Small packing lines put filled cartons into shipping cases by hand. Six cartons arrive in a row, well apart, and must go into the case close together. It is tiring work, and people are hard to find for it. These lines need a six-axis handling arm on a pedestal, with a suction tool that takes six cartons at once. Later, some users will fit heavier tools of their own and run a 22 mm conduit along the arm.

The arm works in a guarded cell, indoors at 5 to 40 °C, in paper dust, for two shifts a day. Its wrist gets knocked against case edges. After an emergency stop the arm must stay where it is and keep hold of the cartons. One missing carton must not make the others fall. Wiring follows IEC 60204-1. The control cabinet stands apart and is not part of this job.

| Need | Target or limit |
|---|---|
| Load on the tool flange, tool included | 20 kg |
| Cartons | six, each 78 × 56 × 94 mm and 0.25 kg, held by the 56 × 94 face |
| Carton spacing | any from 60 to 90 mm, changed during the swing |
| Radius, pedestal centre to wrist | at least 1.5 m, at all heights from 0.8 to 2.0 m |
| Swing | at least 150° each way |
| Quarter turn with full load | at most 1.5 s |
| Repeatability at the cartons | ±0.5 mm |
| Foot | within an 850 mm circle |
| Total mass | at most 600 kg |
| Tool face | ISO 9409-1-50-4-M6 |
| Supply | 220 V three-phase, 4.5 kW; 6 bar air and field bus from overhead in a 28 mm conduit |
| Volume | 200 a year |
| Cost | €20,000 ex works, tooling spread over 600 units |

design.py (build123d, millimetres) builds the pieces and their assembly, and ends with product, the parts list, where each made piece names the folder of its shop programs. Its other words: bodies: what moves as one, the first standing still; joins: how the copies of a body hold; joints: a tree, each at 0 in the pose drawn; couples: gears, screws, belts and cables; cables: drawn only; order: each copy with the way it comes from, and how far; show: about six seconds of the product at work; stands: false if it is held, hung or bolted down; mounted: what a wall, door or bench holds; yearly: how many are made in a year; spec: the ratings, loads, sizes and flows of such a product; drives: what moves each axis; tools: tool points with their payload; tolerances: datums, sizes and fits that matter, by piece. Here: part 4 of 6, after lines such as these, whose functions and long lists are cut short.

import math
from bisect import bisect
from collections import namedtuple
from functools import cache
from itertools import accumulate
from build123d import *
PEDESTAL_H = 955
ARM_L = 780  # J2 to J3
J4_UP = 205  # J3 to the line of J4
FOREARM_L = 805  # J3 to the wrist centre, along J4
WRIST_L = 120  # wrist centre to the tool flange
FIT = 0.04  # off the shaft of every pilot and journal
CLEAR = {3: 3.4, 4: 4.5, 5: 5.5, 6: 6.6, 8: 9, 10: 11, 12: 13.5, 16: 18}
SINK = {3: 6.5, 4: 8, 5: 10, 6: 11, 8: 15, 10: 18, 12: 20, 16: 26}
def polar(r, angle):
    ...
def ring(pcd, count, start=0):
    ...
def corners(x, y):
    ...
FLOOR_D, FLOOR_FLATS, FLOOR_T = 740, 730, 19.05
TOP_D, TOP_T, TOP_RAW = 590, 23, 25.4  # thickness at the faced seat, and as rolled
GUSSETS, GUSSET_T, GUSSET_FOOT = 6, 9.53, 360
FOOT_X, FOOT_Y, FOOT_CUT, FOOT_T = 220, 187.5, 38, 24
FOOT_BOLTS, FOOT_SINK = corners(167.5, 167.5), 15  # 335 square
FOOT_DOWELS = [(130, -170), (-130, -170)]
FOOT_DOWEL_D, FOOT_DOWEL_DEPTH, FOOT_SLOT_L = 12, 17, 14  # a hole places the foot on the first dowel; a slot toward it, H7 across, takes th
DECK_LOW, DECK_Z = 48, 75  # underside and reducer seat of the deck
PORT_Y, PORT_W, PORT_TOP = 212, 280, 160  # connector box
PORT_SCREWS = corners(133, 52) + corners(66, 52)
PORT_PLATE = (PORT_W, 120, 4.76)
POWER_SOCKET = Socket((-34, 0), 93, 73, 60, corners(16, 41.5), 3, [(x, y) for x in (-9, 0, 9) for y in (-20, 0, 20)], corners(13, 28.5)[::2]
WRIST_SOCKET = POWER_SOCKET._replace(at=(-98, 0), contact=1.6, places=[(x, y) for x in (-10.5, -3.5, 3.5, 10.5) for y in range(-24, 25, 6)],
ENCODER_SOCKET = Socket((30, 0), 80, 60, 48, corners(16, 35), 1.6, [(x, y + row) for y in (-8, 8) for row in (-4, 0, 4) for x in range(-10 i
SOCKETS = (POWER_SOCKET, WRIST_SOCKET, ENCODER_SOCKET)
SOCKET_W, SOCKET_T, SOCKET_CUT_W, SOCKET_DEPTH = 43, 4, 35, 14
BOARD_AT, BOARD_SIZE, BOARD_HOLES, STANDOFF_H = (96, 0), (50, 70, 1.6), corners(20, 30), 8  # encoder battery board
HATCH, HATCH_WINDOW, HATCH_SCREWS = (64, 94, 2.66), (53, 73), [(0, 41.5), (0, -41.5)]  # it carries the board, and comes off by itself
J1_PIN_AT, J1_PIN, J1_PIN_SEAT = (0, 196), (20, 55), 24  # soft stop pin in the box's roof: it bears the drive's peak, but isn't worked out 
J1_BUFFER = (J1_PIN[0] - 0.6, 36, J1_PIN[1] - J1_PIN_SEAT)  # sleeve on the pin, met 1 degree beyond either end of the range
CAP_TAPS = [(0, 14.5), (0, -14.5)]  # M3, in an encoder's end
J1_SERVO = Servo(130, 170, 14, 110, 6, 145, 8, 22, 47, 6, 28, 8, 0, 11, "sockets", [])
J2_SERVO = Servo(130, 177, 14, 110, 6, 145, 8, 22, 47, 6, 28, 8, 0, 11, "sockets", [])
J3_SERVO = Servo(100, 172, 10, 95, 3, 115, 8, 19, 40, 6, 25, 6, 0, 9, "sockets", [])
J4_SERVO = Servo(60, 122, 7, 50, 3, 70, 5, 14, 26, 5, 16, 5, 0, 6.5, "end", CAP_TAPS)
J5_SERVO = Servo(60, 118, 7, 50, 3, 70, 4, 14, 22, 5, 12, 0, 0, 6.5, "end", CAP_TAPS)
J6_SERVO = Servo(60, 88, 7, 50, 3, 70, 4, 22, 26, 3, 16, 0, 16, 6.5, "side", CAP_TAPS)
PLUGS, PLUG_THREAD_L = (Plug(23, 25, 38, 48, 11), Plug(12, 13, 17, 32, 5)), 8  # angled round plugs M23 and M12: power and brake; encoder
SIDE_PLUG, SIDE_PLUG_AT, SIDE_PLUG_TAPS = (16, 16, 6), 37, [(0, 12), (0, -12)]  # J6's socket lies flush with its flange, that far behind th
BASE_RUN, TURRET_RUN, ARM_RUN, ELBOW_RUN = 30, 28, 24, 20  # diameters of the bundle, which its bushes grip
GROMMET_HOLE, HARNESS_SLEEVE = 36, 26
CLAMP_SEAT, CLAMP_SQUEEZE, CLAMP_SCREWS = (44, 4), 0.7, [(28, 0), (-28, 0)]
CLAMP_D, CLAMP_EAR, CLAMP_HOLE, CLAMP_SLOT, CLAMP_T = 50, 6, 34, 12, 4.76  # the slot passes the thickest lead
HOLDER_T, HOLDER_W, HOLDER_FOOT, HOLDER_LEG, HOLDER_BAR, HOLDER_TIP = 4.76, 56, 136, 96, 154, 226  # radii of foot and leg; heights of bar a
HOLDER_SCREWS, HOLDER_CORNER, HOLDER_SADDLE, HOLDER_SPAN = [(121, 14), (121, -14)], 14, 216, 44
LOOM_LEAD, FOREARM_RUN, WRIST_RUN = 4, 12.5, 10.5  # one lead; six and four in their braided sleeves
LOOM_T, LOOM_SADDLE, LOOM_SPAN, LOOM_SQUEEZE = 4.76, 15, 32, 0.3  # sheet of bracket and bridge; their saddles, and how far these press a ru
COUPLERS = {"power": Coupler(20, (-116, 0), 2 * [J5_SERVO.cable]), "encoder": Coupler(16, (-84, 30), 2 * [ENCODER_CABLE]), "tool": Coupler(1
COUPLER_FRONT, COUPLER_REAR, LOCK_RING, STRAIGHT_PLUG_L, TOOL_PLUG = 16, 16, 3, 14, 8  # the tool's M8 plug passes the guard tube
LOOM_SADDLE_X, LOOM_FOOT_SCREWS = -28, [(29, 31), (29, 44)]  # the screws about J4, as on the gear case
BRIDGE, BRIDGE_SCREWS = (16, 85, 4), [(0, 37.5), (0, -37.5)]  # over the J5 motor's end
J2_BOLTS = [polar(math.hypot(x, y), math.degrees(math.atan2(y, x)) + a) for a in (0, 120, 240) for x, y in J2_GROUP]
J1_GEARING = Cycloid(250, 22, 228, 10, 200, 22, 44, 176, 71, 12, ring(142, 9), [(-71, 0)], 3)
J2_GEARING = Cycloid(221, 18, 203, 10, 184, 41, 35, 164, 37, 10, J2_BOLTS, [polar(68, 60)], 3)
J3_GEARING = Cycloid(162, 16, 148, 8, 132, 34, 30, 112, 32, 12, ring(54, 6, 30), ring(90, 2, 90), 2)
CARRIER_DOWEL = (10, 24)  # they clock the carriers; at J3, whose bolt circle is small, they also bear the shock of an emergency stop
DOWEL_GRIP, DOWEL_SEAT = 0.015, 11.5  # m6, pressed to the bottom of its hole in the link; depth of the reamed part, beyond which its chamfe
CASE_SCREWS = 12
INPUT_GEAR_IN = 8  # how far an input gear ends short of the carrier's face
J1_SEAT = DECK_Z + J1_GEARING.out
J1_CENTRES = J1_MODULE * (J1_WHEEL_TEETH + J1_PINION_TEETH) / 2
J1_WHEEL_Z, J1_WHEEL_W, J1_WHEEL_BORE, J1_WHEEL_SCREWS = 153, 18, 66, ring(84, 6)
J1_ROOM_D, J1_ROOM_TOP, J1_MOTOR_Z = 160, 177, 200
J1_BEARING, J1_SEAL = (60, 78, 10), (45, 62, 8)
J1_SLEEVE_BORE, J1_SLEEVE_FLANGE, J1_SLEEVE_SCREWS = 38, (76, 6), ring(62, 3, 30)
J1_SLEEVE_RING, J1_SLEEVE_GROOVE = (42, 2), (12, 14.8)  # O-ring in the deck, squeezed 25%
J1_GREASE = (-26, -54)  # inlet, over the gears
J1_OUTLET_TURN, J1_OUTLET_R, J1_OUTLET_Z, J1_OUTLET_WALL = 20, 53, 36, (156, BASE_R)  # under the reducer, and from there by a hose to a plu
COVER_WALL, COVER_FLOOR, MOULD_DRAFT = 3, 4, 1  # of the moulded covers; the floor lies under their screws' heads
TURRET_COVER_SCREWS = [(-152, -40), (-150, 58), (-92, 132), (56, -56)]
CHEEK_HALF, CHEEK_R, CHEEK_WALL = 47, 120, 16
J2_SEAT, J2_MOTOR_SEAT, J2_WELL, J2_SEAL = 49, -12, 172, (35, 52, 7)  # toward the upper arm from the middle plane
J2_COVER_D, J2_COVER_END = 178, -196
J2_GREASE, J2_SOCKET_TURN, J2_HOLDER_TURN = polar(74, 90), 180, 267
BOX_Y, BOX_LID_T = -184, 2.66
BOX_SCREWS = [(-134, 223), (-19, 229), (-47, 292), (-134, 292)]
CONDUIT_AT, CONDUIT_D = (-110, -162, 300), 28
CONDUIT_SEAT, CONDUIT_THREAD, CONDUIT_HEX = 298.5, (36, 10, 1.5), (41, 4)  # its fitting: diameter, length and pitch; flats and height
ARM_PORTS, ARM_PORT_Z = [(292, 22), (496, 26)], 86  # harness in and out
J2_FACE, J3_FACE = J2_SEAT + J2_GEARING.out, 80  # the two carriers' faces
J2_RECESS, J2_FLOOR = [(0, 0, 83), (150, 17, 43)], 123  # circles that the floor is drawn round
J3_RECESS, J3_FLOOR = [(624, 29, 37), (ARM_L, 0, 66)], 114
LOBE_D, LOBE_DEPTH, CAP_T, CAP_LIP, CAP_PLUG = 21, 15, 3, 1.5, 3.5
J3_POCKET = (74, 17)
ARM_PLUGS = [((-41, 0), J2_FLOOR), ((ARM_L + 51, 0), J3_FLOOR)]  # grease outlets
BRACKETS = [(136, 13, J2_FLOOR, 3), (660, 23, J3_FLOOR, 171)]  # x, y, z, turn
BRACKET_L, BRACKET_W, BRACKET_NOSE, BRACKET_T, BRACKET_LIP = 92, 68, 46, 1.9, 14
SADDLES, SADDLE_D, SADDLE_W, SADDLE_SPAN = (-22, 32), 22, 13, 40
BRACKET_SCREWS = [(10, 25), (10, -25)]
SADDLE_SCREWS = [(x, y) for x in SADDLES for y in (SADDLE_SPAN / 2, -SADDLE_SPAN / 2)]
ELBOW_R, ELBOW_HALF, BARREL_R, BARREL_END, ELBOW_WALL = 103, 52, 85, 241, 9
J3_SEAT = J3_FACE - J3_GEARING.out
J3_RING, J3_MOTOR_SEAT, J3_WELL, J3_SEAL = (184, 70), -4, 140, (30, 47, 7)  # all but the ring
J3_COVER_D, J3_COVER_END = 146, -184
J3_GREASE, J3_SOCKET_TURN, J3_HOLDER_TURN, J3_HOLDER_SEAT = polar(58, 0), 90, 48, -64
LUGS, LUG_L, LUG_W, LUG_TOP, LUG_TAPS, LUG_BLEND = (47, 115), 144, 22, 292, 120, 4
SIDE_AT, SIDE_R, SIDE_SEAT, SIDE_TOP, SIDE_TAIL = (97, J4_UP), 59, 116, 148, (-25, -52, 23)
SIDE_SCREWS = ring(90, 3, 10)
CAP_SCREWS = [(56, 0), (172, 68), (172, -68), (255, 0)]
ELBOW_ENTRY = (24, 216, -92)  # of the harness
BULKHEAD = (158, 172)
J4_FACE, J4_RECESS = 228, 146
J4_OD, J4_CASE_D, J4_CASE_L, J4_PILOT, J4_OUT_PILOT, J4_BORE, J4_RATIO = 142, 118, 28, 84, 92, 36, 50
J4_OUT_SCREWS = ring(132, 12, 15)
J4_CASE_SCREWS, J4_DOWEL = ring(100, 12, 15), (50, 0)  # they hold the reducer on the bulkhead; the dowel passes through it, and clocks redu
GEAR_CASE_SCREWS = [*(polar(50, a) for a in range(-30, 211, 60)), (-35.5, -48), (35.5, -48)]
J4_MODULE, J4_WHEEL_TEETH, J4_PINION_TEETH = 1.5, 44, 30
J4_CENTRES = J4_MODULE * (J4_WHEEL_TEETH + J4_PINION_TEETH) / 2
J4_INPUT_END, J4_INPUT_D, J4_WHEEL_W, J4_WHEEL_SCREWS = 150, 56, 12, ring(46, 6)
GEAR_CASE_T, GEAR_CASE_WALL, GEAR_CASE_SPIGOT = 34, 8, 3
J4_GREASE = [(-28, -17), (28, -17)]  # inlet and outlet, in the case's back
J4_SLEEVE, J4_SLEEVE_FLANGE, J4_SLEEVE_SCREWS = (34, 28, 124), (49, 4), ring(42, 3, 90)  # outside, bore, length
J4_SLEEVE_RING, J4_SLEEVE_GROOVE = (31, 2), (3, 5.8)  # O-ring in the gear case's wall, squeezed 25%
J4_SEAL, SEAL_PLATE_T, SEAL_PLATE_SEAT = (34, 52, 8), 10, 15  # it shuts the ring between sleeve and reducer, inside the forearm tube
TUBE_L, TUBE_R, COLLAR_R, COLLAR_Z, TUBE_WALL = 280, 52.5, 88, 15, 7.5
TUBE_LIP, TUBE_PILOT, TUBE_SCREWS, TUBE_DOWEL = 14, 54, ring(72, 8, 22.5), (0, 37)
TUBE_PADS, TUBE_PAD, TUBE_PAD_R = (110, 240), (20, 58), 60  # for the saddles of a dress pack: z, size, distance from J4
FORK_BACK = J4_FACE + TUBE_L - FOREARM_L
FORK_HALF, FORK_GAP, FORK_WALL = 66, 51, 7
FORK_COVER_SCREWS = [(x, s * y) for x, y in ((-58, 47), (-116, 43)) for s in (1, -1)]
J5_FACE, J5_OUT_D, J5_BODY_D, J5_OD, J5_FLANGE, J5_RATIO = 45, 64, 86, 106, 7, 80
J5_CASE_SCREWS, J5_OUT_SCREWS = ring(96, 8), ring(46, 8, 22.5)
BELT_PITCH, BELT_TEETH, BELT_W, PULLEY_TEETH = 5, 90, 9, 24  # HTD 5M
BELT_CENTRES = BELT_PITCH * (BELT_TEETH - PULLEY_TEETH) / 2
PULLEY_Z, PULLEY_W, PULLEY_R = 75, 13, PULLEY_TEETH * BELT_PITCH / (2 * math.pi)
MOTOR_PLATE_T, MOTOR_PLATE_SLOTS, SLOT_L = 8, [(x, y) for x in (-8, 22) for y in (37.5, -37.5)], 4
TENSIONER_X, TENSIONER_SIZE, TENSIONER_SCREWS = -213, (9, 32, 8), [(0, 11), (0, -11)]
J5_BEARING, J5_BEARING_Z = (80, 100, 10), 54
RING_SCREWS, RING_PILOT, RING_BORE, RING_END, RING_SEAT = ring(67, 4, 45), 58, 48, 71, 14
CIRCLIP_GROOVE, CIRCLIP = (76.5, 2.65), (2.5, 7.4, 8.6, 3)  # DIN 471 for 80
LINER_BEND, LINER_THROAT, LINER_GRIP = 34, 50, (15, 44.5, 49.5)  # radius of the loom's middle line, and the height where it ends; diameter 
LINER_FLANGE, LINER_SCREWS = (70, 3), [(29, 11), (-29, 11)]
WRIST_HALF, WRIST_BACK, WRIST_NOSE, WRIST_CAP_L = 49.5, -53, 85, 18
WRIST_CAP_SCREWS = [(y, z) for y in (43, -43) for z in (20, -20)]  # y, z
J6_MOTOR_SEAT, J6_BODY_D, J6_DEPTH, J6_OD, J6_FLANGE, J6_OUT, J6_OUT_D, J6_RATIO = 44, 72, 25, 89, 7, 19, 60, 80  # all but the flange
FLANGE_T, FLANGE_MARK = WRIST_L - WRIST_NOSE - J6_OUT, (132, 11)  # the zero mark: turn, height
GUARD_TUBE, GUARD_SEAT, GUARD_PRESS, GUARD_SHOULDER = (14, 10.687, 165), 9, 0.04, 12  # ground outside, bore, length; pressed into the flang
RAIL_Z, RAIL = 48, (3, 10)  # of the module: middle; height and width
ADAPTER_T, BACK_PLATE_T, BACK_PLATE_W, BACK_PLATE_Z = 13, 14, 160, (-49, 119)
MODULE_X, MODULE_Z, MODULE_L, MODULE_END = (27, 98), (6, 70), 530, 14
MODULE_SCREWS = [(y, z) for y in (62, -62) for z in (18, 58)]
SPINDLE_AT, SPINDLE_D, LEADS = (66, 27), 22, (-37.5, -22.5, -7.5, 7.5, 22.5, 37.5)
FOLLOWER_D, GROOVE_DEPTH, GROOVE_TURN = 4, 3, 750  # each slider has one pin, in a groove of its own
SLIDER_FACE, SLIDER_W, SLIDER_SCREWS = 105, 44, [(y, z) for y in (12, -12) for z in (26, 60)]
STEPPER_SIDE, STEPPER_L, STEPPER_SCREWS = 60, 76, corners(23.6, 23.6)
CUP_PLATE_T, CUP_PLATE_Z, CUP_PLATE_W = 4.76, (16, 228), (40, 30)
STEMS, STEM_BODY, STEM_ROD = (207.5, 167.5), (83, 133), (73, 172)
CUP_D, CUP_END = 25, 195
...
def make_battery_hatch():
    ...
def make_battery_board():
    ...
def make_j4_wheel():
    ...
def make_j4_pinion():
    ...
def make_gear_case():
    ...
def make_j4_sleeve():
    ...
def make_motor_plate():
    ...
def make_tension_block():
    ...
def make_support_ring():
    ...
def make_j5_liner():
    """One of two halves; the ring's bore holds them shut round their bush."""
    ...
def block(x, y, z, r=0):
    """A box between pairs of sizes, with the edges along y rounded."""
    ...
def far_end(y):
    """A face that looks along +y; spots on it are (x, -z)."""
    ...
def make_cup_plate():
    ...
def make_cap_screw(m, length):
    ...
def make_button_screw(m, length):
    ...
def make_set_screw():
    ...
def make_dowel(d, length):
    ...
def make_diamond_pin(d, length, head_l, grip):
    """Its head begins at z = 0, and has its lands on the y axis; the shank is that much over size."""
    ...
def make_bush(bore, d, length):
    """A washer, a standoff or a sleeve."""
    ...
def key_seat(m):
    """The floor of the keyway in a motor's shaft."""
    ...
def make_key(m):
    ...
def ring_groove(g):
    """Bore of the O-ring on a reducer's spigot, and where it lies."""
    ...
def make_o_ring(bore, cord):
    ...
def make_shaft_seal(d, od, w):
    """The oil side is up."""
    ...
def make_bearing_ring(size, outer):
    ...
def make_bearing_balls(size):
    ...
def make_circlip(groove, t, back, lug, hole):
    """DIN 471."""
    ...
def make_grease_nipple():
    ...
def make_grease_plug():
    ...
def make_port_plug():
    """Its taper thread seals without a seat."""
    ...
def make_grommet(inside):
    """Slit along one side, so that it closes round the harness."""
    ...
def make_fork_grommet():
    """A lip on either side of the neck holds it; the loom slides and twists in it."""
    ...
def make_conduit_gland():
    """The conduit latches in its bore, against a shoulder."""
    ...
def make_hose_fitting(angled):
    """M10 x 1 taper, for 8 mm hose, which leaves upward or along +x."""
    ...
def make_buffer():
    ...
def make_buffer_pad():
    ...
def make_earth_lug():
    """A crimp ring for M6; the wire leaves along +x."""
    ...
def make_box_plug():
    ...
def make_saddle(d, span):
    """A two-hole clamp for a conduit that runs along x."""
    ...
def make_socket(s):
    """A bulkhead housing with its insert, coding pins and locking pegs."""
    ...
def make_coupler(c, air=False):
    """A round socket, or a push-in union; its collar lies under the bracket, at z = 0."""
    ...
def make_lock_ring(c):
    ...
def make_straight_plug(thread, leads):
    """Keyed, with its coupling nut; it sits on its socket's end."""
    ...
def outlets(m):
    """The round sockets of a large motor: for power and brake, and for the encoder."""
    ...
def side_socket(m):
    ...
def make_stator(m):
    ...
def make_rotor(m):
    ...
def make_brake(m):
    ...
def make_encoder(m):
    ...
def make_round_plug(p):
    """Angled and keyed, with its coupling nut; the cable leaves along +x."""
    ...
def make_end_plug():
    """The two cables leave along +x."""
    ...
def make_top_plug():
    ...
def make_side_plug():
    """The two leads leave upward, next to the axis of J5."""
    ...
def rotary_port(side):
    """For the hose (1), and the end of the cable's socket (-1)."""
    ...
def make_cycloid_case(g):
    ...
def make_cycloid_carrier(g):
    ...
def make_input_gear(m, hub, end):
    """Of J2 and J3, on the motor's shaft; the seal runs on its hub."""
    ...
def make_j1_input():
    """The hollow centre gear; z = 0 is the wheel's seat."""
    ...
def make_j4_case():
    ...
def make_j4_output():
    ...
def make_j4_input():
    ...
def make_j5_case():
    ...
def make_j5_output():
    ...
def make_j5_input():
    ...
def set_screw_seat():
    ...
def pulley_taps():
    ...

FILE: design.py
def make_pulley():
    r = PULLEY_R - 0.57
    with BuildPart() as pulley:
        with BuildSketch():
            Circle(r)
            with PolarLocations(r, PULLEY_TEETH, 180 / PULLEY_TEETH):
                SlotOverall(4.3, 3.2, mode=Mode.SUBTRACT)
        extrude(amount=PULLEY_W)
        add([rod(42, z, z + 1.5) for z in (0, PULLEY_W - 1.5)])
        bored(level(0, up=-1), J5_SERVO.shaft, PULLEY_W + 1)
        extrude(keyway(J5_SERVO), amount=PULLEY_W, mode=Mode.SUBTRACT)
        tapped(*pulley_taps()[0])
    return pulley.part


def on_belt(s, h):
    """The point s along the belt's pitch line, clockwise from the top of the motor's pulley, and h outside it."""
    lap, s = divmod(s, BELT_PITCH * BELT_TEETH / 2)
    x, y = polar(PULLEY_R + h, 90 - math.degrees(max(s - BELT_CENTRES, 0) / PULLEY_R))
    x += min(s, BELT_CENTRES)
    return (BELT_CENTRES - x, -y) if lap else (x, y)


def make_belt():
    tooth = [(-1.8, -0.57), (-1.3, -1.9), (-0.55, -2.5), (0.55, -2.5), (1.3, -1.9), (1.8, -0.57)]
    with BuildPart() as belt:
        with BuildSketch():
            add(round_about([(0, 0, PULLEY_R), (BELT_CENTRES, 0, PULLEY_R)], 1.17))
            add(outline(*[on_belt((k + 0.5) * BELT_PITCH + u, h) for k in range(BELT_TEETH) for u, h in tooth]), mode=Mode.SUBTRACT)
        extrude(amount=BELT_W / 2, both=True)
    return belt.part


# ---- Bought: the pitch changer and the vacuum parts, in the tool's frame
def module_end(y):
    return Plane((SPINDLE_AT[0], y, SPINDLE_AT[1]), (1, 0, 0), (0, -1, 0))


def module_taps():
    rear = upright(MODULE_X[0], -1)
    return [(rear, MODULE_SCREWS, 6, 15), (rear, [(-y, z) for y, z in JUNCTION_SCREWS], 4, 10), (module_end(-MODULE_L / 2), STEPPER_SCREWS, 4, 10)]


def make_module_body():
    (rear, front), (low, top), half = MODULE_X, MODULE_Z, MODULE_L / 2
    inner, (x, z) = half - MODULE_END, SPINDLE_AT
    end = outline((rear, low), (36, -4), (47, -4), (47, -18), (55, -18), (55, -11), (66, -5), (87, -5), (front, -11), (front, -18), (107, -18), (107, top), (rear, top))
    lug_y, lug_z = (-half, SENSOR_AT[0] + SENSOR_LUG / 2), (SENSOR_AT[1] - SENSOR_LUG / 2, SENSOR_AT[1] + SENSOR_LUG / 2)
    with BuildPart() as module:
        add(block(MODULE_X, (-inner, inner), MODULE_Z))
        add(block((front, front + RAIL[0]), (-inner, inner), (RAIL_Z - RAIL[1] / 2, RAIL_Z + RAIL[1] / 2)))
        add(block((x - 16, front), (-inner, inner), (z - 14, z + 14)), mode=Mode.SUBTRACT)
        add([SIDE.location * prism(end, s * inner, s * half) for s in (1, -1)])
        add(module_end(0).location * rod(14 + FIT, 4 - half, half), mode=Mode.SUBTRACT)
        bored(module_end(-half), 38.2, 2)
        add([block((front, SENSOR_FACE), (-half, -inner), lug_z), block((SENSOR_FACE, SENSOR_SEAT), lug_y, lug_z)])
        add(upright(0).location * rod(12, SENSOR_FACE, SENSOR_SEAT, *SENSOR_AT), mode=Mode.SUBTRACT)
        for taps in module_taps():
            tapped(*taps)
    return module.part


def stepper_shaft(grow=0):
    return disc(8 + grow) & oblong(10, 8 + grow, y=-1)


def cam_groove(lead, middle):
    """In three lengths, about its slider's middle place."""
    r, floor, share = SPINDLE_D / 2, SPINDLE_D / 2 - GROOVE_DEPTH, GROOVE_TURN / 3
    width = FOLLOWER_D * math.hypot(1, lead / (math.tau * floor)) + 0.15
    with BuildPart() as groove:
        with BuildLine() as path:
            Helix(abs(lead), abs(lead) * share / 360, r, lefthand=lead < 0)
        sweep(half_section(*[(r + x, z) for x, z in corners(GROOVE_DEPTH, width / 2)]), path.line, is_frenet=True)
    return [Pos(0, 0, middle + abs(lead) * turn / 360) * Rot(0, 0, math.copysign(1, lead) * turn) * groove.part for turn in (-1.5 * share, -0.5 * share, 0.5 * share)]


def make_spindle():
    """A barrel cam: six grooves of three leads, right and left, each on a length of its own; z runs toward the motor."""
    inner, half, r = MODULE_L / 2 - MODULE_END - 0.05, MODULE_L / 2, SPINDLE_D / 2
    grooves = [length for lead, y in zip(LEADS, HEADS) for length in cam_groove(lead, -y)]
    with BuildPart() as spindle:
        revolve(half_section((0, 5 - half), (7, 5 - half), (7, -inner), (r, -inner), (r, inner), (7, inner), (7, half - 3), (0, half - 3)))
        pocketed(level(half - 3), stepper_shaft(FIT), 18)
        for groove in grooves:
            add(groove, mode=Mode.SUBTRACT)
    return spindle.part


def slider_taps():
    return [(upright(SLIDER_FACE), SLIDER_SCREWS, 5, 7, None, 8)]


def make_slider():
    front, (x, z), half = MODULE_X[1] + 0.05, SPINDLE_AT, SLIDER_W / 2
    with BuildPart() as slider:
        add(block((front, SLIDER_FACE), (-half, half), (CUP_PLATE_Z[0], MODULE_Z[1])))
        add(block((x - 15, front), (-16, 16), (z - 13.95, z + 13.95)))
        add(block((front, front + RAIL[0]), (-half, half), (RAIL_Z - RAIL[1] / 2 - FIT, RAIL_Z + RAIL[1] / 2 + FIT)), mode=Mode.SUBTRACT)
        add(module_end(0).location * rod(SPINDLE_D + 2 * FIT, -half, half), mode=Mode.SUBTRACT)
        add(across(x + SPINDLE_D / 2, 0, z).location * rod(FOLLOWER_D, 0.3 - GROOVE_DEPTH, 1))
        tapped(*slider_taps()[0])
    return slider.part


def make_home_sensor():
    face, end = SENSOR_FACE - SENSOR_SEAT, SENSOR_END - SENSOR_SEAT
    with BuildPart() as sensor:
        revolve(half_section((0, face), (6, face), (6, end - 2), (5, end), (0, end)))
        extrude(hexagon(14), amount=4)
    return sensor.part


def make_stepper():
    """z = 0 is the flange's face, and the body lies above it."""
    with BuildPart() as stepper:
        extrude(oblong(STEPPER_SIDE, STEPPER_SIDE, 4), amount=STEPPER_L)
        add(rod(38.1, -1.6, 0))
        for x, y in STEPPER_SCREWS:
            pocketed(level(STEPPER_L), oblong(20, 20, 4.5, x + math.copysign(5.5, x), y + math.copysign(5.5, y)), STEPPER_L - 8)
        drilled(level(8), STEPPER_SCREWS, CLEAR[4], 9)
        cut(Plane.XY, [(0, 0)], (0, -2), (4 + FIT, -2), (4 + FIT, 10 - FIT), (17.3, 10 - FIT), (17.3, 64 + FIT), (4 + FIT, 64 + FIT), (4 + FIT, 72), (0, 72))
    return stepper.part


def make_stepper_rotor():
    with BuildPart() as rotor:
        revolve(half_section((0, -2), (4, -2), (4, 10), (17, 10), (17, 64), (4, 64), (4, 71), (0, 71)))
        extrude(stepper_shaft(), amount=-20)
    return rotor.part


def make_stepper_driver():
    """On the motor's back, with three plugs."""
    with BuildPart() as driver:
        extrude(outline((-18, -14), (18, -14), (18, 2), (26, 10), (26, 18), (18, 18), (18, 38), (-18, 38), (-18, 18), (-26, 18), (-26, 10), (-18, 2)), amount=20)
        add([prism(oblong(10, 13, 1, x, -6), 20, 28) for x in (-12, 0, 12)])
    return driver.part


def junction_inlet():
    """The end of its socket."""
    return across(-JUNCTION_BOX[1] / 2 - PLUG_THREAD_L - 1, 0, JUNCTION_BOX[0] / 2, -1)


def make_junction_box():
    depth, length, height = JUNCTION_BOX
    with BuildPart() as box:
        extrude(oblong(length, height, 3), amount=depth)
        add(junction_inlet().location * rod(TOOL_PLUG, -PLUG_THREAD_L - 1, 0))
        spots = [(y - JUNCTION_AT[0], 0) for y, _ in JUNCTION_SCREWS]
        sunk(level(depth), spots, SINK[4], depth - 4)
        drilled(level(4), spots, CLEAR[4], 5)
    return box.part


def make_ejector():
    """Its suction port lies against the manifold's gallery; air comes in at the rear and leaves through the silencer."""
    length, height, t = EJECTOR
    x, z = (EJECTOR_SCREWS[0][0] + EJECTOR_SCREWS[1][0]) / 2, EJECTOR_SCREWS[0][1]
    with BuildPart() as ejector:
        add(block((x - length / 2, x + length / 2), (0, t), (z - height / 2, z + height / 2), 3))
        add(far_end(t).location * rod(18, 0, 30, x + 8, -z))  # silencer
        drilled(far_end(t), flipped(EJECTOR_SCREWS), CLEAR[4], t + 1)
        drilled(SIDE, [(GALLERY_X, GALLERY_Z)], 8, 12)
        sunk(SIDE, [(GALLERY_X, GALLERY_Z)], GALLERY_D + 7, 1.5)
        drilled(upright(x - length / 2, -1), [(-t / 2, GALLERY_Z - 4)], LOOM_LEAD + 0.2, 22)
    return ejector.part


def make_cartridge():
    d, length = CARTRIDGE
    with BuildPart() as cartridge:
        revolve(half_section((1.5, -length), (d / 2 - 0.4, -length), (d / 2 + 0.02, 1 - length), (d / 2 + 0.02, 0), (d / 2 + 1, 0), (d / 2 + 1, 1.5), (2.1, 1.5), (2.1, 2 - length), (1.5, 2 - length)))
    return cartridge.part


def stem_threads():
    return [(level(STEM_ROD[1]), [(0, 0)], 5, 6), (level(STEM_ROD[0], up=-1), [(0, 0)], 5, 6)]


def make_stem():
    """A sprung, hollow rod in a barrel M10 x 1, which is set in its plate with thread locker."""
    (rear, front), (low, high) = STEM_ROD, STEM_BODY
    with BuildPart() as stem:
        revolve(half_section((1.5, rear), (4.2, rear), (4.2, low - 3), (3, low - 3), (3, low), (4.4, low), (5, low + 0.6), (5, high), (3, high), (3, front - 11), (5.5, front - 11), (5.5, front), (1.5, front)))
        for on, spots, m, depth in stem_threads():
            sunk(on, spots, m, depth)
    return stem.part


def make_cup():
    """Bellows of 1.5 folds on an M5 stud."""
    r, h = CUP_D / 2, CUP_END - STEM_ROD[1]
    with BuildPart() as cup:
        revolve(half_section((1.25, -4.5), (2.5, -4.5), (2.5, 0), (8, 0), (8, 4), (7, 4), (7, 7), (9, 8), (9, 12), (r, h - 7), (8, h - 4), (r - 1, h), (r - 2.5, h), (6.5, h - 4), (r - 2, h - 7), (5, 11), (1.25, 11)))
    return cup.part


def make_air_elbow():
    """M5, for 4 mm tube, which leaves along +x."""
    way = across(0, 0, ELBOW_AXIS).location
    with BuildPart() as elbow:
        extrude(hexagon(8), amount=4)
        add([rod(5, -4, 0), rod(9, 4, ELBOW_AXIS + 5), way * rod(10.5, 2, ELBOW_REACH - 2), way * rod(8, 0, ELBOW_REACH)])
        add([rod(2.5, -4, ELBOW_AXIS + 1), way * rod(2.5, 0, 6), way * rod(4.2, 5, ELBOW_REACH)], mode=Mode.SUBTRACT)
    return elbow.part


def make_carton():
    length, width, height = CARTON
    with BuildPart() as carton:
        extrude(oblong(width, height), amount=length)
        fillet(carton.edges(), 3)
    return carton.part


# ---- Where the parts sit
def seats(frame, on, spots):
    return [frame * on.location * Pos(x, y) for x, y in spots]


def turn(angle):
    return Rot(0, 0, angle)


FLIP = Rot(180, 0, 0)
PORT = MOUNT * PORT_FACE.location
HATCH_SEAT = PORT * Pos(*BOARD_AT, PORT_PLATE[2])
BOARD = HATCH_SEAT * Pos(0, 0, HATCH[2] - STANDOFF_H) * FLIP
EARTHS = [MOUNT * base_earth().location * turn(-90), ARM * arm_earth().location]
OUTLET_ELBOW, OUTLET_FITTING = MOUNT * turn(J1_OUTLET_TURN) * level(DECK_LOW, J1_OUTLET_R, up=-1).location, MOUNT * turn(J1_OUTLET_TURN) * across(J1_OUTLET_WALL[0], 0, J1_OUTLET_Z, -1).location
J1_CASE, J1_CARRIER = [link * level(J1_SEAT, up=-1).location for link in (TURRET, MOUNT)]
J1_WHEEL = TURRET * Pos(0, 0, J1_WHEEL_Z) * turn(90)
J1_ROTOR, J1_MOTOR = [TURRET * Pos(0, J1_CENTRES, J1_MOTOR_Z) * turn(a) * FLIP for a in (90, 180)]
J2_CASE, J2_CARRIER = [link * Pos(0, 0, J2_SEAT) for link in (SHOULDER, ARM)]
J2_MOTOR = SHOULDER * Pos(0, 0, J2_MOTOR_SEAT) * turn(J2_SOCKET_TURN)
J2_COVER = SHOULDER * level(-CHEEK_HALF, up=-1).location
J3_CASE, J3_CARRIER = ELBOW * Pos(0, 0, J3_SEAT), ARM * Pos(ARM_L, 0, J3_SEAT)
J3_MOTOR = ELBOW * Pos(0, 0, J3_MOTOR_SEAT) * turn(J3_SOCKET_TURN)
J3_COVER = ELBOW * level(-ELBOW_HALF, up=-1).location
HOLDERS = [SHOULDER * turn(J2_HOLDER_TURN) * level(-CHEEK_HALF, up=-1).location, ELBOW * turn(J3_HOLDER_TURN) * level(J3_HOLDER_SEAT, up=-1).location]
TONGUES = [at * holder_tongue().location for at in HOLDERS]
BUFFERS = [ARM * seat.location for seat in buffer_seats()]
POWER_PLUGS, ENCODER_PLUGS = [[motor * outlets(m)[k].location * turn(a) for motor, m, a in zip((J1_MOTOR, J2_MOTOR, J3_MOTOR), (J1_SERVO, J2_SERVO, J3_SERVO), turns)] for k, turns in enumerate([(-90, 90, 0), (180, 90, 0)])]
J2_INPUT_L, J3_INPUT_L = J2_FACE - J2_MOTOR_SEAT - INPUT_GEAR_IN, J3_FACE - J3_MOTOR_SEAT - INPUT_GEAR_IN
BRACKET_SEATS = [ARM * Pos(x, y, z) * turn(a) for x, y, z, a in BRACKETS]
SIDE_COVER = ELBOW * Pos(*SIDE_AT, SIDE_SEAT)
GEAR_CASE_SEAT = ELBOW * across(BULKHEAD[0] - GEAR_CASE_T, J4_UP).location
J4_ROTOR, J4_MOTOR = [GEAR_CASE_SEAT * Pos(0, -J4_CENTRES) * turn(a) for a in (90 + 180 / J4_PINION_TEETH, 0)]
J4_CASE = ELBOW * across(BULKHEAD[1], J4_UP).location
J4_INPUT = J4_CASE * turn(-90)
J4_WHEEL = J4_INPUT * Pos(0, 0, J4_INPUT_END - J4_WHEEL_W - BULKHEAD[1])
J4_OUTPUT, TUBE = [FORK * across(x - FOREARM_L).location for x in (BULKHEAD[1], J4_FACE)]
TUBE_END = TUBE * Pos(0, 0, TUBE_L)
DRESS_SEATS = [*seats(ELBOW, far_end(LUG_TOP), [(x, 0) for x in LUGS]), *[TUBE * pad.location for pad in tube_pads(TUBE_PAD_R)]]
SEAL_PLATE = TUBE * Pos(0, 0, SEAL_PLATE_SEAT - SEAL_PLATE_T)
J4_PORTS = seats(GEAR_CASE_SEAT, level(0, up=-1), flipped(J4_GREASE))
FORK_SIDES = [FORK * level(s * FORK_HALF, up=s).location for s in (1, -1)]
J5_CASE, J5_OUTPUT = [link * level(-FORK_HALF, up=-1).location for link in (FORK, WRIST)]
J5_ROTOR, TENSIONER = J5_CASE * Pos(-BELT_CENTRES, 0), J5_CASE * Pos(TENSIONER_X, 0)
J5_MOTOR = J5_ROTOR
PULLEYS = [shaft * Pos(0, 0, PULLEY_Z - FORK_HALF) for shaft in (J5_ROTOR, J5_CASE)]
SUPPORT = WRIST * Pos(0, 0, WRIST_HALF)
J6_MOTOR, J6_CASE = WRIST * across(J6_MOTOR_SEAT).location * turn(180), WRIST * across(WRIST_NOSE).location
J4_PLUG, J5_PLUG, ROTARY_SEAT = [motor * level(-m.length, up=-1).location for motor, m in ((J4_MOTOR, J4_SERVO), (J5_MOTOR, J5_SERVO), (J6_MOTOR, J6_SERVO))]
J6_PLUG, LINERS = J6_MOTOR * side_socket(J6_SERVO).location, [WRIST * turn(a) for a in (90, -90)]
J6_OUTPUT, FLANGE = [TOOL * upright(x).location for x in (WRIST_NOSE - WRIST_L, -FLANGE_T)]
GUARD = FLANGE * Pos(0, 0, GUARD_SEAT - GUARD_TUBE[2])
BACK_PLATE = TOOL * upright(ADAPTER_T).location
JUNCTION = TOOL * upright(MODULE_X[0], -1).location * Pos(-JUNCTION_AT[0], JUNCTION_AT[1])
TOOL_PLUGS = [ROTARY_SEAT * rotary_port(-1).location, JUNCTION * junction_inlet().location]
SPINDLE, STEPPER = [TOOL * module_end(y).location for y in (0, -MODULE_L / 2)]
EJECTOR_SEAT = TOOL * Pos(0, MANIFOLD_L / 2)
HEAD_SEATS = [TOOL * Pos(0, y) for y in HEADS]
STEM_SEATS = [head * upright(0).location * Pos(0, z) for head in HEAD_SEATS for z in STEMS]
AIR_ELBOWS = [seat * Pos(0, 0, STEM_ROD[0]) * turn(a - 90) * FLIP for seat, a in zip(STEM_SEATS, [math.copysign(a, -y) for y in HEADS for a in ELBOW_TURNS])]
TURRET_GROMMET, ELBOW_GROMMET = TURRET * turret_exit().location, ELBOW * level(ELBOW_ENTRY[2], *ELBOW_ENTRY[:2], -1).location
GROMMETS, FORK_GROMMET = [ARM * level(ARM_PORT_Z, x, y, -1).location for x, y in ARM_PORTS], FORK * across(FORK_BACK - 6, out=-1).location
CLAMPS = [MOUNT * level(DECK_LOW - J1_SLEEVE_FLANGE[1], up=-1).location, TURRET_GROMMET, *GROMMETS, ELBOW_GROMMET]
LOOM_SEAT, BRIDGE_SEAT = ELBOW * Pos(BULKHEAD[0] - GEAR_CASE_T, J4_UP, -LOOM_SADDLE / 2), FORK * Pos(-BELT_CENTRES, 0, FORK_HALF)
LOOM_SADDLES = [LOOM_SEAT * Pos(LOOM_SADDLE_X, 0), BRIDGE_SEAT * Pos(0, 0, LOOM_T)]
COUPLER_SEATS = {use: LOOM_SEAT * Pos(*c.at, -LOOM_T) * turn(90) for use, c in COUPLERS.items()}

CARRIER_DOWELS = [carrier * Pos(x, y, g.out - CARRIER_DOWEL[1] / 2) * turn(math.degrees(math.atan2(y, x))) for carrier, g in ((J1_CARRIER, J1_GEARING), (J2_CARRIER, J2_GEARING), (J3_CARRIER, J3_GEARING)) for x, y in g.dowels]
NIPPLES = [TURRET * Pos(*J1_GREASE, J1_MOTOR_Z), SHOULDER * Pos(*J2_GREASE, J2_MOTOR_SEAT) * FLIP, ELBOW * Pos(*J3_GREASE, J3_MOTOR_SEAT) * FLIP, J4_PORTS[0]]
GREASE_PLUGS = [*(ARM * Pos(*spot, floor - 2) for spot, floor in ARM_PLUGS), J4_PORTS[1]]
PORT_PLUGS = [MOUNT * grease_outlet().location, WRIST * j6_port().location]


def flange_screws(frame, m):
    return seats(frame, level(-m.flange, up=-1), servo_screws(m))


def case_screws(frame, g):
    return seats(frame, level(g.flange), ring(g.pcd, CASE_SCREWS, 15))


def seal_seat(motor, m):
    return motor * Pos(0, 0, m.pilot_h + 0.8)


if __name__ == "__main__":
    cap, button = make_cap_screw, make_button_screw
    gusset, j2_bolt_cap, bracket, saddle, fork_cover, cup_plate = make_gusset(), make_j2_bolt_cap(), make_bracket(), make_saddle(SADDLE_D, SADDLE_SPAN), make_fork_cover(), make_cup_plate()
    clamp_plate, standoff, base_dowel, nipple, plug, grommet = make_clamp_plate(), make_bush(3, 4.2, STANDOFF_H), make_dowel(FOOT_DOWEL_D, 30), make_grease_nipple(), make_grease_plug(), make_grommet(ARM_RUN)
    port_plug, pulley, set_screw, j5_key, slider, cartridge = make_port_plug(), make_pulley(), make_set_screw(), make_key(J5_SERVO), make_slider(), make_cartridge()
    buffer, buffer_pad = make_buffer(), make_buffer_pad()
    earth_lug, carrier_dowel, holder, harness_saddle = make_earth_lug(), make_diamond_pin(*CARRIER_DOWEL, CARRIER_DOWEL[1] - DOWEL_SEAT, DOWEL_GRIP), make_harness_bracket(), make_saddle(HARNESS_SLEEVE, HOLDER_SPAN)
    power_plug, encoder_plug, stem, cup, air_elbow, carton = make_round_plug(PLUGS[0]), make_round_plug(PLUGS[1]), make_stem(), make_cup(), make_air_elbow(), make_carton()
    liner, tool_plug, loom_saddle, loom_sleeve = make_j5_liner(), make_straight_plug(TOOL_PLUG, 1), make_saddle(LOOM_SADDLE, LOOM_SPAN), make_bush(FOREARM_RUN, LOOM_SADDLE + 2 * LOOM_SQUEEZE, SADDLE_W)
    assembly = Compound(children=[
        Pos(0, 0, 0) * make_floor_plate(),  # Floor plate-1
        Pos(0, 0, FLOOR_T) * make_column(),  # Column-1
        *[turn(360 / GUSSETS * k) * Pos(0, GUSSET_T / 2, FLOOR_T) * SIDE.location * gusset for k in range(GUSSETS)],  # Gusset
        Pos(0, 0, PEDESTAL_H - TOP_T) * make_top_plate(),  # Top plate-1
        *[at * base_dowel for at in seats(MOUNT, level(-16), FOOT_DOWELS)],  # Base dowel
        MOUNT * make_base(),  # Base-1
        *[at * cap(16, 30) for at in seats(MOUNT, level(FOOT_T - FOOT_SINK), FOOT_BOLTS)],  # Foot bolt
        MOUNT * Pos(*J1_PIN_AT, PORT_TOP - J1_PIN_SEAT) * make_dowel(*J1_PIN),  # J1 stop pin-1
        MOUNT * Pos(*J1_PIN_AT, PORT_TOP) * make_bush(*J1_BUFFER),  # J1 buffer-1
        OUTLET_ELBOW * make_hose_fitting(True),  # Outlet elbow-1
        OUTLET_FITTING * make_hose_fitting(False),  # Outlet fitting-1
        PORT * make_connector_plate(),  # Connector plate-1
        *[at * cap(5, 12) for at in seats(PORT, level(PORT_PLATE[2]), PORT_SCREWS)],  # Connector plate screw
        PORT * Pos(*POWER_SOCKET.at, PORT_PLATE[2]) * make_socket(POWER_SOCKET),  # Power socket-1
        PORT * Pos(*WRIST_SOCKET.at, PORT_PLATE[2]) * make_socket(WRIST_SOCKET),  # Socket-1
        PORT * Pos(*ENCODER_SOCKET.at, PORT_PLATE[2]) * make_socket(ENCODER_SOCKET),  # Encoder socket-1
        *[at * cap(4, 8) for s in SOCKETS for at in seats(PORT, level(PORT_PLATE[2] + SOCKET_T, *s.at), s.screws)],  # Socket screw
        *[at * earth_lug for at in EARTHS],  # Earth lug
        *[at * Pos(0, 0, 1) * cap(6, 10) for at in EARTHS],  # Earth screw
        HATCH_SEAT * make_battery_hatch(),  # Battery hatch-1
        *[at * button(4, 8) for at in seats(HATCH_SEAT, level(HATCH[2]), HATCH_SCREWS)],  # Hatch screw
        *[at * standoff for at in seats(BOARD, level(-STANDOFF_H), BOARD_HOLES)],  # Standoff
        BOARD * make_battery_board(),  # Battery board-1
        *[at * button(3, 8) for at in seats(BOARD, level(BOARD_SIZE[2]), BOARD_HOLES)],  # Board screw
        MOUNT * Pos(0, 0, DECK_LOW) * make_j1_sleeve(),  # J1 sleeve-1
        MOUNT * Pos(0, 0, DECK_LOW + sum(J1_SLEEVE_GROOVE) / 2) * make_o_ring(*J1_SLEEVE_RING),  # J1 sleeve O-ring-1
        *[at * cap(5, 14) for at in seats(MOUNT, level(DECK_LOW - J1_SLEEVE_FLANGE[1], up=-1), flipped(J1_SLEEVE_SCREWS))],  # J1 sleeve screw
        CLAMPS[0] * make_grommet(BASE_RUN),  # Harness clamp-1
        *[at * clamp_plate for at in CLAMPS],  # Clamp plate
        *[at * cap(4, 10) for at in seats(CLAMPS[0], level(CLAMP_T), CLAMP_SCREWS)],  # Harness clamp screw
        *[at * cap(4, 12) for seat in CLAMPS[1:] for at in seats(seat, level(CLAMP_T), CLAMP_SCREWS)],  # Clamp plate screw
        J1_CARRIER * make_cycloid_carrier(J1_GEARING),  # J1 carrier-1
        *[at * cap(12, 50) for at in seats(MOUNT, level(DECK_LOW, up=-1), J1_GEARING.bolts)],  # J1 carrier screw
        *[at * carrier_dowel for at in CARRIER_DOWELS],  # Carrier dowel
        J1_CASE * make_cycloid_case(J1_GEARING),  # J1 case-1
        J1_CASE * Pos(0, 0, ring_groove(J1_GEARING)[1]) * make_o_ring(ring_groove(J1_GEARING)[0], J1_GEARING.cord),  # J1 O-ring-1
        *[at * cap(10, 40) for at in case_screws(J1_CASE, J1_GEARING)],  # J1 case screw
        J1_WHEEL * make_j1_input(),  # J1 centre gear-1
        J1_WHEEL * make_j1_wheel(),  # J1 wheel-1
        *[at * cap(5, 25) for at in seats(J1_WHEEL, level(J1_WHEEL_W), J1_WHEEL_SCREWS)],  # J1 wheel screw
        TURRET * Pos(0, 0, J1_ROOM_TOP) * make_bearing_ring(J1_BEARING, False),  # J1 inner ring-1
        TURRET * Pos(0, 0, J1_ROOM_TOP) * make_bearing_balls(J1_BEARING),  # J1 balls-1
        TURRET * Pos(0, 0, J1_ROOM_TOP) * make_bearing_ring(J1_BEARING, True),  # J1 outer ring-1
        TURRET * Pos(0, 0, J1_MOTOR_Z - 0.3) * FLIP * make_shaft_seal(*J1_SEAL),  # J1 seal-1
        TURRET * make_turret(),  # Turret-1
        J1_MOTOR * make_stator(J1_SERVO),  # J1 stator-1
        J1_MOTOR * make_brake(J1_SERVO),  # J1 brake-1
        J1_MOTOR * make_encoder(J1_SERVO),  # J1 encoder-1
        J1_ROTOR * make_rotor(J1_SERVO),  # J1 rotor-1
        J1_ROTOR * key_seat(J1_SERVO).location * make_key(J1_SERVO),  # J1 key-1
        J1_ROTOR * make_j1_pinion(),  # J1 pinion-1
        J1_ROTOR * Pos(0, 0, J1_SERVO.shaft_l + 1) * make_bush(9, 28, 3),  # J1 end washer-1
        J1_ROTOR * Pos(0, 0, J1_SERVO.shaft_l + 4) * button(8, 20),  # J1 end screw-1
        *[at * cap(8, 25) for at in flange_screws(J1_MOTOR, J1_SERVO)],  # J1 motor screw
        *[at * power_plug for at in POWER_PLUGS],  # Power plug
        *[at * encoder_plug for at in ENCODER_PLUGS],  # Encoder plug
        *[at * nipple for at in NIPPLES],  # Grease nipple
        *[at * plug for at in GREASE_PLUGS],  # Grease plug
        *[at * port_plug for at in PORT_PLUGS],  # Port plug
        TURRET_GROMMET * make_grommet(TURRET_RUN),  # Turret grommet-1
        *[at * grommet for at in GROMMETS],  # Grommet
        ELBOW_GROMMET * make_grommet(ELBOW_RUN),  # Elbow grommet-1
        FORK_GROMMET * make_fork_grommet(),  # Fork grommet-1
        TURRET * Pos(*CONDUIT_AT[:2], CONDUIT_SEAT) * make_conduit_gland(),  # Conduit gland-1
        TURRET * RIM.location * make_turret_cover(),  # Turret cover-1
        *[at * cap(5, 12) for at in seats(TURRET, RIM.offset(COVER_FLOOR), TURRET_COVER_SCREWS)],  # Turret cover screw
        TURRET * SIDE.offset(-BOX_Y).location * make_box_lid(),  # Box lid-1
        *[at * button(4, 10) for at in seats(TURRET, SIDE.offset(BOX_LID_T - BOX_Y), BOX_SCREWS)],  # Lid screw
        TURRET * box_plug_face().location * make_box_plug(),  # Box plug-1
        J2_CASE * make_cycloid_case(J2_GEARING),  # J2 case-1
        J2_CASE * Pos(0, 0, ring_groove(J2_GEARING)[1]) * make_o_ring(ring_groove(J2_GEARING)[0], J2_GEARING.cord),  # J2 O-ring-1
        *[at * cap(10, 35) for at in case_screws(J2_CASE, J2_GEARING)],  # J2 case screw
        J2_CASE * Pos(0, 0, J2_GEARING.flange) * make_j2_screw_cover(),  # J2 screw cover-1
        J2_CARRIER * make_cycloid_carrier(J2_GEARING),  # J2 carrier-1
        J2_MOTOR * make_input_gear(J2_SERVO, J2_SEAL[0], J2_INPUT_L),  # J2 input gear-1
        J2_MOTOR * Pos(0, 0, J2_INPUT_L) * make_bush(8.7, 14, 1),  # J2 seal washer-1
        J2_MOTOR * Pos(0, 0, J2_INPUT_L + 1) * cap(8, 55),  # J2 centre screw-1
        seal_seat(J2_MOTOR, J2_SERVO) * make_shaft_seal(*J2_SEAL),  # J2 seal-1
        J2_MOTOR * make_stator(J2_SERVO),  # J2 stator-1
        J2_MOTOR * make_brake(J2_SERVO),  # J2 brake-1
        J2_MOTOR * make_encoder(J2_SERVO),  # J2 encoder-1
        J2_MOTOR * make_rotor(J2_SERVO),  # J2 rotor-1
        J2_MOTOR * key_seat(J2_SERVO).location * make_key(J2_SERVO),  # J2 key-1
        *[at * cap(8, 25) for at in flange_screws(J2_MOTOR, J2_SERVO)],  # J2 motor screw
        J2_COVER * make_j2_motor_cover(),  # J2 motor cover-1
        *[at * cap(5, 12) for at in seats(J2_COVER, level(COVER_FLOOR), cover_screws(J2_COVER_D))],  # J2 cover screw
        ARM * make_upper_arm(),  # Upper arm-1
        *[at * buffer for at in BUFFERS],  # Stop buffer
        *[at * buffer_pad for at in BUFFERS],  # Buffer pad
        *[at * cap(10, 40) for at in seats(ARM, level(J2_FLOOR - LOBE_DEPTH), J2_BOLTS)],  # J2 carrier screw
        *[ARM * turn(a) * Pos(0, 0, J2_FLOOR) * j2_bolt_cap for a in (0, 120, 240)],  # J2 bolt cap
        *[at * bracket for at in BRACKET_SEATS],  # Bracket
        *[at * cap(5, 10) for seat in BRACKET_SEATS for at in seats(seat, level(BRACKET_T), BRACKET_SCREWS)],  # Bracket screw
        *[seat * Pos(x, 0, BRACKET_T) * saddle for seat in BRACKET_SEATS for x in SADDLES],  # Saddle
        *[at * cap(5, 12) for seat in BRACKET_SEATS for at in seats(seat, level(BRACKET_T + 3), SADDLE_SCREWS)],  # Saddle screw
        J3_CARRIER * make_cycloid_carrier(J3_GEARING),  # J3 carrier-1
        *[at * cap(12, 35) for at in seats(ARM, level(J3_FLOOR - J3_POCKET[1], ARM_L), J3_GEARING.bolts)],  # J3 carrier screw
        ARM * Pos(ARM_L, 0, J3_FLOOR) * make_j3_bolt_cap(),  # J3 bolt cap-1
        ELBOW * make_elbow(),  # Elbow-1
        J3_CASE * make_cycloid_case(J3_GEARING),  # J3 case-1
        J3_CASE * Pos(0, 0, ring_groove(J3_GEARING)[1]) * make_o_ring(ring_groove(J3_GEARING)[0], J3_GEARING.cord),  # J3 O-ring-1
        *[at * cap(8, 30) for at in case_screws(J3_CASE, J3_GEARING)],  # J3 case screw
        J3_MOTOR * make_input_gear(J3_SERVO, J3_SEAL[0], J3_INPUT_L),  # J3 input gear-1
        J3_MOTOR * Pos(0, 0, J3_INPUT_L) * make_bush(6.7, 11, 1),  # J3 seal washer-1
        J3_MOTOR * Pos(0, 0, J3_INPUT_L + 1) * cap(6, 45),  # J3 centre screw-1
        seal_seat(J3_MOTOR, J3_SERVO) * make_shaft_seal(*J3_SEAL),  # J3 seal-1
        J3_MOTOR * make_stator(J3_SERVO),  # J3 stator-1
        J3_MOTOR * make_brake(J3_SERVO),  # J3 brake-1
        J3_MOTOR * make_encoder(J3_SERVO),  # J3 encoder-1
        J3_MOTOR * make_rotor(J3_SERVO),  # J3 rotor-1
        J3_MOTOR * key_seat(J3_SERVO).location * make_key(J3_SERVO),  # J3 key-1
        *[at * cap(8, 20) for at in flange_screws(J3_MOTOR, J3_SERVO)],  # J3 motor screw
        J3_COVER * make_j3_motor_cover(),  # J3 motor cover-1
        *[at * cap(5, 12) for at in seats(J3_COVER, level(COVER_FLOOR), cover_screws(J3_COVER_D))],  # J3 cover screw
        *[at * holder for at in HOLDERS],  # Harness bracket
        *[at * cap(6, 12) for seat in HOLDERS for at in seats(seat, level(HOLDER_T), HOLDER_SCREWS)],  # Harness bracket screw
        *[at * harness_saddle for at in TONGUES],  # Harness saddle
        *[at * cap(5, 8) for seat in TONGUES for at in seats(seat, level(3), saddle_screws(HOLDER_SPAN))],  # Harness saddle screw
        ELBOW * BACK_FACE.location * make_elbow_cap(),  # Elbow cap-1
        *[at * cap(4, 12) for at in seats(ELBOW, BACK_FACE.offset(COVER_FLOOR), CAP_SCREWS)],  # Elbow cap screw
        SIDE_COVER * make_side_cover(),  # Side cover-1
        *[at * cap(4, 12) for at in seats(SIDE_COVER, level(COVER_FLOOR), SIDE_SCREWS)],  # Side cover screw
        GEAR_CASE_SEAT * make_gear_case(),  # Gear case-1
        *[at * cap(5, 45) for at in seats(GEAR_CASE_SEAT, level(0, up=-1), flipped(GEAR_CASE_SCREWS))],  # Gear case screw
        GEAR_CASE_SEAT * make_j4_sleeve(),  # J4 sleeve-1
        GEAR_CASE_SEAT * Pos(0, 0, sum(J4_SLEEVE_GROOVE) / 2) * make_o_ring(*J4_SLEEVE_RING),  # J4 sleeve O-ring-1
        *[at * cap(3, 10) for at in seats(GEAR_CASE_SEAT, level(-J4_SLEEVE_FLANGE[1], up=-1), flipped(J4_SLEEVE_SCREWS))],  # J4 sleeve screw
        LOOM_SEAT * make_loom_bracket(),  # Loom bracket-1
        *[at * cap(4, 12) for at in seats(GEAR_CASE_SEAT, level(-LOOM_T, up=-1), flipped(LOOM_FOOT_SCREWS))],  # Loom bracket screw
        COUPLER_SEATS["power"] * make_coupler(COUPLERS["power"]),  # Loom power socket-1
        COUPLER_SEATS["power"] * Pos(0, 0, LOOM_T) * make_lock_ring(COUPLERS["power"]),  # Loom power ring-1
        COUPLER_SEATS["power"] * Pos(0, 0, COUPLER_FRONT) * make_straight_plug(COUPLERS["power"].thread, 2),  # Loom power plug-1
        COUPLER_SEATS["encoder"] * make_coupler(COUPLERS["encoder"]),  # Loom encoder socket-1
        COUPLER_SEATS["encoder"] * Pos(0, 0, LOOM_T) * make_lock_ring(COUPLERS["encoder"]),  # Loom encoder ring-1
        COUPLER_SEATS["encoder"] * Pos(0, 0, COUPLER_FRONT) * make_straight_plug(COUPLERS["encoder"].thread, 2),  # Loom encoder plug-1
        COUPLER_SEATS["tool"] * make_coupler(COUPLERS["tool"]),  # Loom tool socket-1
        COUPLER_SEATS["tool"] * Pos(0, 0, LOOM_T) * make_lock_ring(COUPLERS["tool"]),  # Loom tool ring-1
        COUPLER_SEATS["tool"] * Pos(0, 0, COUPLER_FRONT) * make_straight_plug(COUPLERS["tool"].thread, 1),  # Loom tool plug-1
        COUPLER_SEATS["air"] * make_coupler(COUPLERS["air"], air=True),  # Loom air socket-1
        COUPLER_SEATS["air"] * Pos(0, 0, LOOM_T) * make_lock_ring(COUPLERS["air"]),  # Loom air ring-1
        BRIDGE_SEAT * make_loom_bridge(),  # Loom bridge-1
        *[at * cap(4, 12) for at in seats(BRIDGE_SEAT, level(LOOM_T), BRIDGE_SCREWS)],  # Loom bridge screw
        *[at * across(-SADDLE_W / 2, 0, LOOM_SADDLE / 2).location * loom_sleeve for at in LOOM_SADDLES],  # Loom sleeve
        *[at * loom_saddle for at in LOOM_SADDLES],  # Loom saddle
        *[at * cap(5, 8) for seat in LOOM_SADDLES for at in seats(seat, level(3), saddle_screws(LOOM_SPAN))],  # Loom saddle screw
        J4_MOTOR * make_stator(J4_SERVO),  # J4 stator-1
        J4_MOTOR * make_brake(J4_SERVO),  # J4 brake-1
        J4_MOTOR * make_encoder(J4_SERVO),  # J4 encoder-1
        J4_ROTOR * make_rotor(J4_SERVO),  # J4 rotor-1
        J4_ROTOR * key_seat(J4_SERVO).location * make_key(J4_SERVO),  # J4 key-1
        J4_ROTOR * make_j4_pinion(),  # J4 pinion-1
        J4_ROTOR * Pos(0, 0, J4_SERVO.shaft_l + 1) * make_bush(5.5, 18, 2),  # J4 end washer-1
        J4_ROTOR * Pos(0, 0, J4_SERVO.shaft_l + 3) * button(5, 12),  # J4 end screw-1
        *[at * cap(5, 16) for at in flange_screws(J4_MOTOR, J4_SERVO)],  # J4 motor screw
        J4_PLUG * make_end_plug(),  # J4 plug-1
        *[at * cap(3, 8) for at in seats(J4_PLUG, level(4), CAP_TAPS)],  # J4 plug screw
        J4_CASE * make_j4_case(),  # J4 case-1
        *[at * cap(5, 25) for at in seats(J4_CASE, level(BULKHEAD[0] - BULKHEAD[1], up=-1), flipped(J4_CASE_SCREWS))],  # J4 case screw
        J4_CASE * Pos(*J4_DOWEL, (BULKHEAD[0] - BULKHEAD[1] - 30) / 2) * make_dowel(5, 30),  # J4 dowel-1
        J4_INPUT * make_j4_input(),  # J4 wave generator-1
        J4_WHEEL * make_j4_wheel(),  # J4 wheel-1
        *[at * cap(3, 20) for at in seats(J4_WHEEL, level(0, up=-1), J4_WHEEL_SCREWS)],  # J4 wheel screw
        J4_OUTPUT * make_j4_output(),  # J4 output-1
        *[at * cap(5, 40) for at in seats(J4_OUTPUT, level(J4_CASE_L + 1, up=-1), J4_OUT_SCREWS)],  # J4 output screw
        TUBE * make_forearm_tube(),  # Forearm tube-1
        SEAL_PLATE * make_seal_plate(),  # Seal plate-1
        SEAL_PLATE * Pos(0, 0, J4_SEAL[2] + 0.3) * FLIP * make_shaft_seal(*J4_SEAL),  # J4 seal-1
        TUBE_END * Pos(*TUBE_DOWEL, -8) * make_dowel(5, 16),  # Fork dowel-1
        *[at * cap(6, 25) for at in seats(TUBE_END, level(-TUBE_LIP, up=-1), TUBE_SCREWS)],  # Fork screw
        *[at * saddle for at in DRESS_SEATS],  # Dress saddle
        *[at * cap(5, 10) for seat in DRESS_SEATS for at in seats(seat, level(3), saddle_screws(SADDLE_SPAN))],  # Dress saddle screw
        FORK * make_fork(),  # Fork-1
        *[side * fork_cover for side in FORK_SIDES],  # Fork cover
        *[at * cap(4, 25) for side in FORK_SIDES for at in seats(side, level(17), FORK_COVER_SCREWS)],  # Fork cover screw
        J5_ROTOR * make_motor_plate(),  # Motor plate-1
        *[at * button(5, 16) for at in seats(J5_ROTOR, level(MOTOR_PLATE_T), MOTOR_PLATE_SLOTS)],  # Motor plate screw
        TENSIONER * make_tension_block(),  # Tension block-1
        *[at * cap(4, 16) for at in seats(TENSIONER, level(TENSIONER_SIZE[2]), TENSIONER_SCREWS)],  # Tension block screw
        TENSIONER * across(-TENSIONER_SIZE[0] / 2, 0, TENSIONER_SIZE[2] / 2, -1).location * cap(4, 25),  # Tension screw-1
        J5_MOTOR * make_stator(J5_SERVO),  # J5 stator-1
        J5_MOTOR * make_brake(J5_SERVO),  # J5 brake-1
        J5_MOTOR * make_encoder(J5_SERVO),  # J5 encoder-1
        J5_ROTOR * make_rotor(J5_SERVO),  # J5 rotor-1
        *[at * cap(4, 14) for at in flange_screws(J5_MOTOR, J5_SERVO)],  # J5 motor screw
        J5_PLUG * make_top_plug(),  # J5 plug-1
        *[at * cap(3, 8) for at in seats(J5_PLUG, level(4), CAP_TAPS)],  # J5 plug screw
        *[shaft * key_seat(J5_SERVO).location * j5_key for shaft in (J5_ROTOR, J5_CASE)],  # J5 key

        *[at * pulley for at in PULLEYS],  # Pulley
        *[at * set_screw_seat().location * set_screw for at in PULLEYS],  # Pulley set screw
        PULLEYS[0] * Pos(0, 0, PULLEY_W / 2) * make_belt(),  # Belt-1
        J5_CASE * make_j5_case(),  # J5 case-1
        *[at * cap(4, 16) for at in seats(J5_CASE, level(J5_FLANGE), J5_CASE_SCREWS)],  # J5 case screw
        J5_CASE * make_j5_input(),  # J5 wave generator-1
        J5_OUTPUT * make_j5_output(),  # J5 output-1
        *[at * cap(5, 16) for at in seats(WRIST, level(-38.5), J5_OUT_SCREWS)],  # J5 output screw
        FORK * Pos(0, 0, J5_BEARING_Z) * make_bearing_ring(J5_BEARING, True),  # J5 outer ring-1
        FORK * Pos(0, 0, J5_BEARING_Z) * make_bearing_balls(J5_BEARING),  # J5 balls-1
        WRIST * Pos(0, 0, J5_BEARING_Z) * make_bearing_ring(J5_BEARING, False),  # J5 inner ring-1
        SUPPORT * make_support_ring(),  # Support ring-1
        *[at * cap(4, 20) for at in seats(SUPPORT, level(RING_SEAT), RING_SCREWS)],  # Support ring screw
        *[at * liner for at in LINERS],  # J5 liner
        WRIST * Pos(0, 0, LINER_GRIP[1]) * make_bush(WRIST_RUN, LINER_GRIP[0] + 2 * LOOM_SQUEEZE, LINER_GRIP[2] - LINER_GRIP[1]),  # Liner bush-1
        *[at * button(3, 8) for seat in LINERS for at in seats(seat, level(RING_END + LINER_FLANGE[1]), LINER_SCREWS)],  # Liner screw
        WRIST * Pos(0, 0, J5_BEARING_Z + J5_BEARING[2]) * make_circlip(CIRCLIP_GROOVE[0], *CIRCLIP),  # Circlip-1
        WRIST * make_wrist_body(),  # Wrist body-1
        WRIST * make_wrist_cap(),  # Wrist cap-1
        *[at * cap(3, 10) for at in seats(WRIST, across(WRIST_BACK - COVER_FLOOR, out=-1), [(z, y) for y, z in WRIST_CAP_SCREWS])],  # Wrist cap screw
        J6_MOTOR * make_stator(J6_SERVO),  # J6 stator-1
        J6_MOTOR * make_brake(J6_SERVO),  # J6 brake-1
        J6_MOTOR * make_encoder(J6_SERVO),  # J6 encoder-1
        J6_MOTOR * make_rotor(J6_SERVO),  # J6 rotor-1
        J6_MOTOR * key_seat(J6_SERVO).location * make_key(J6_SERVO),  # J6 key-1
        *[at * cap(4, 16) for at in flange_screws(J6_MOTOR, J6_SERVO)],  # J6 motor screw
        J6_PLUG * make_side_plug(),  # J6 plug-1
        *[at * cap(3, 6) for at in seats(J6_PLUG, level(2.5), SIDE_PLUG_TAPS)],  # J6 plug screw
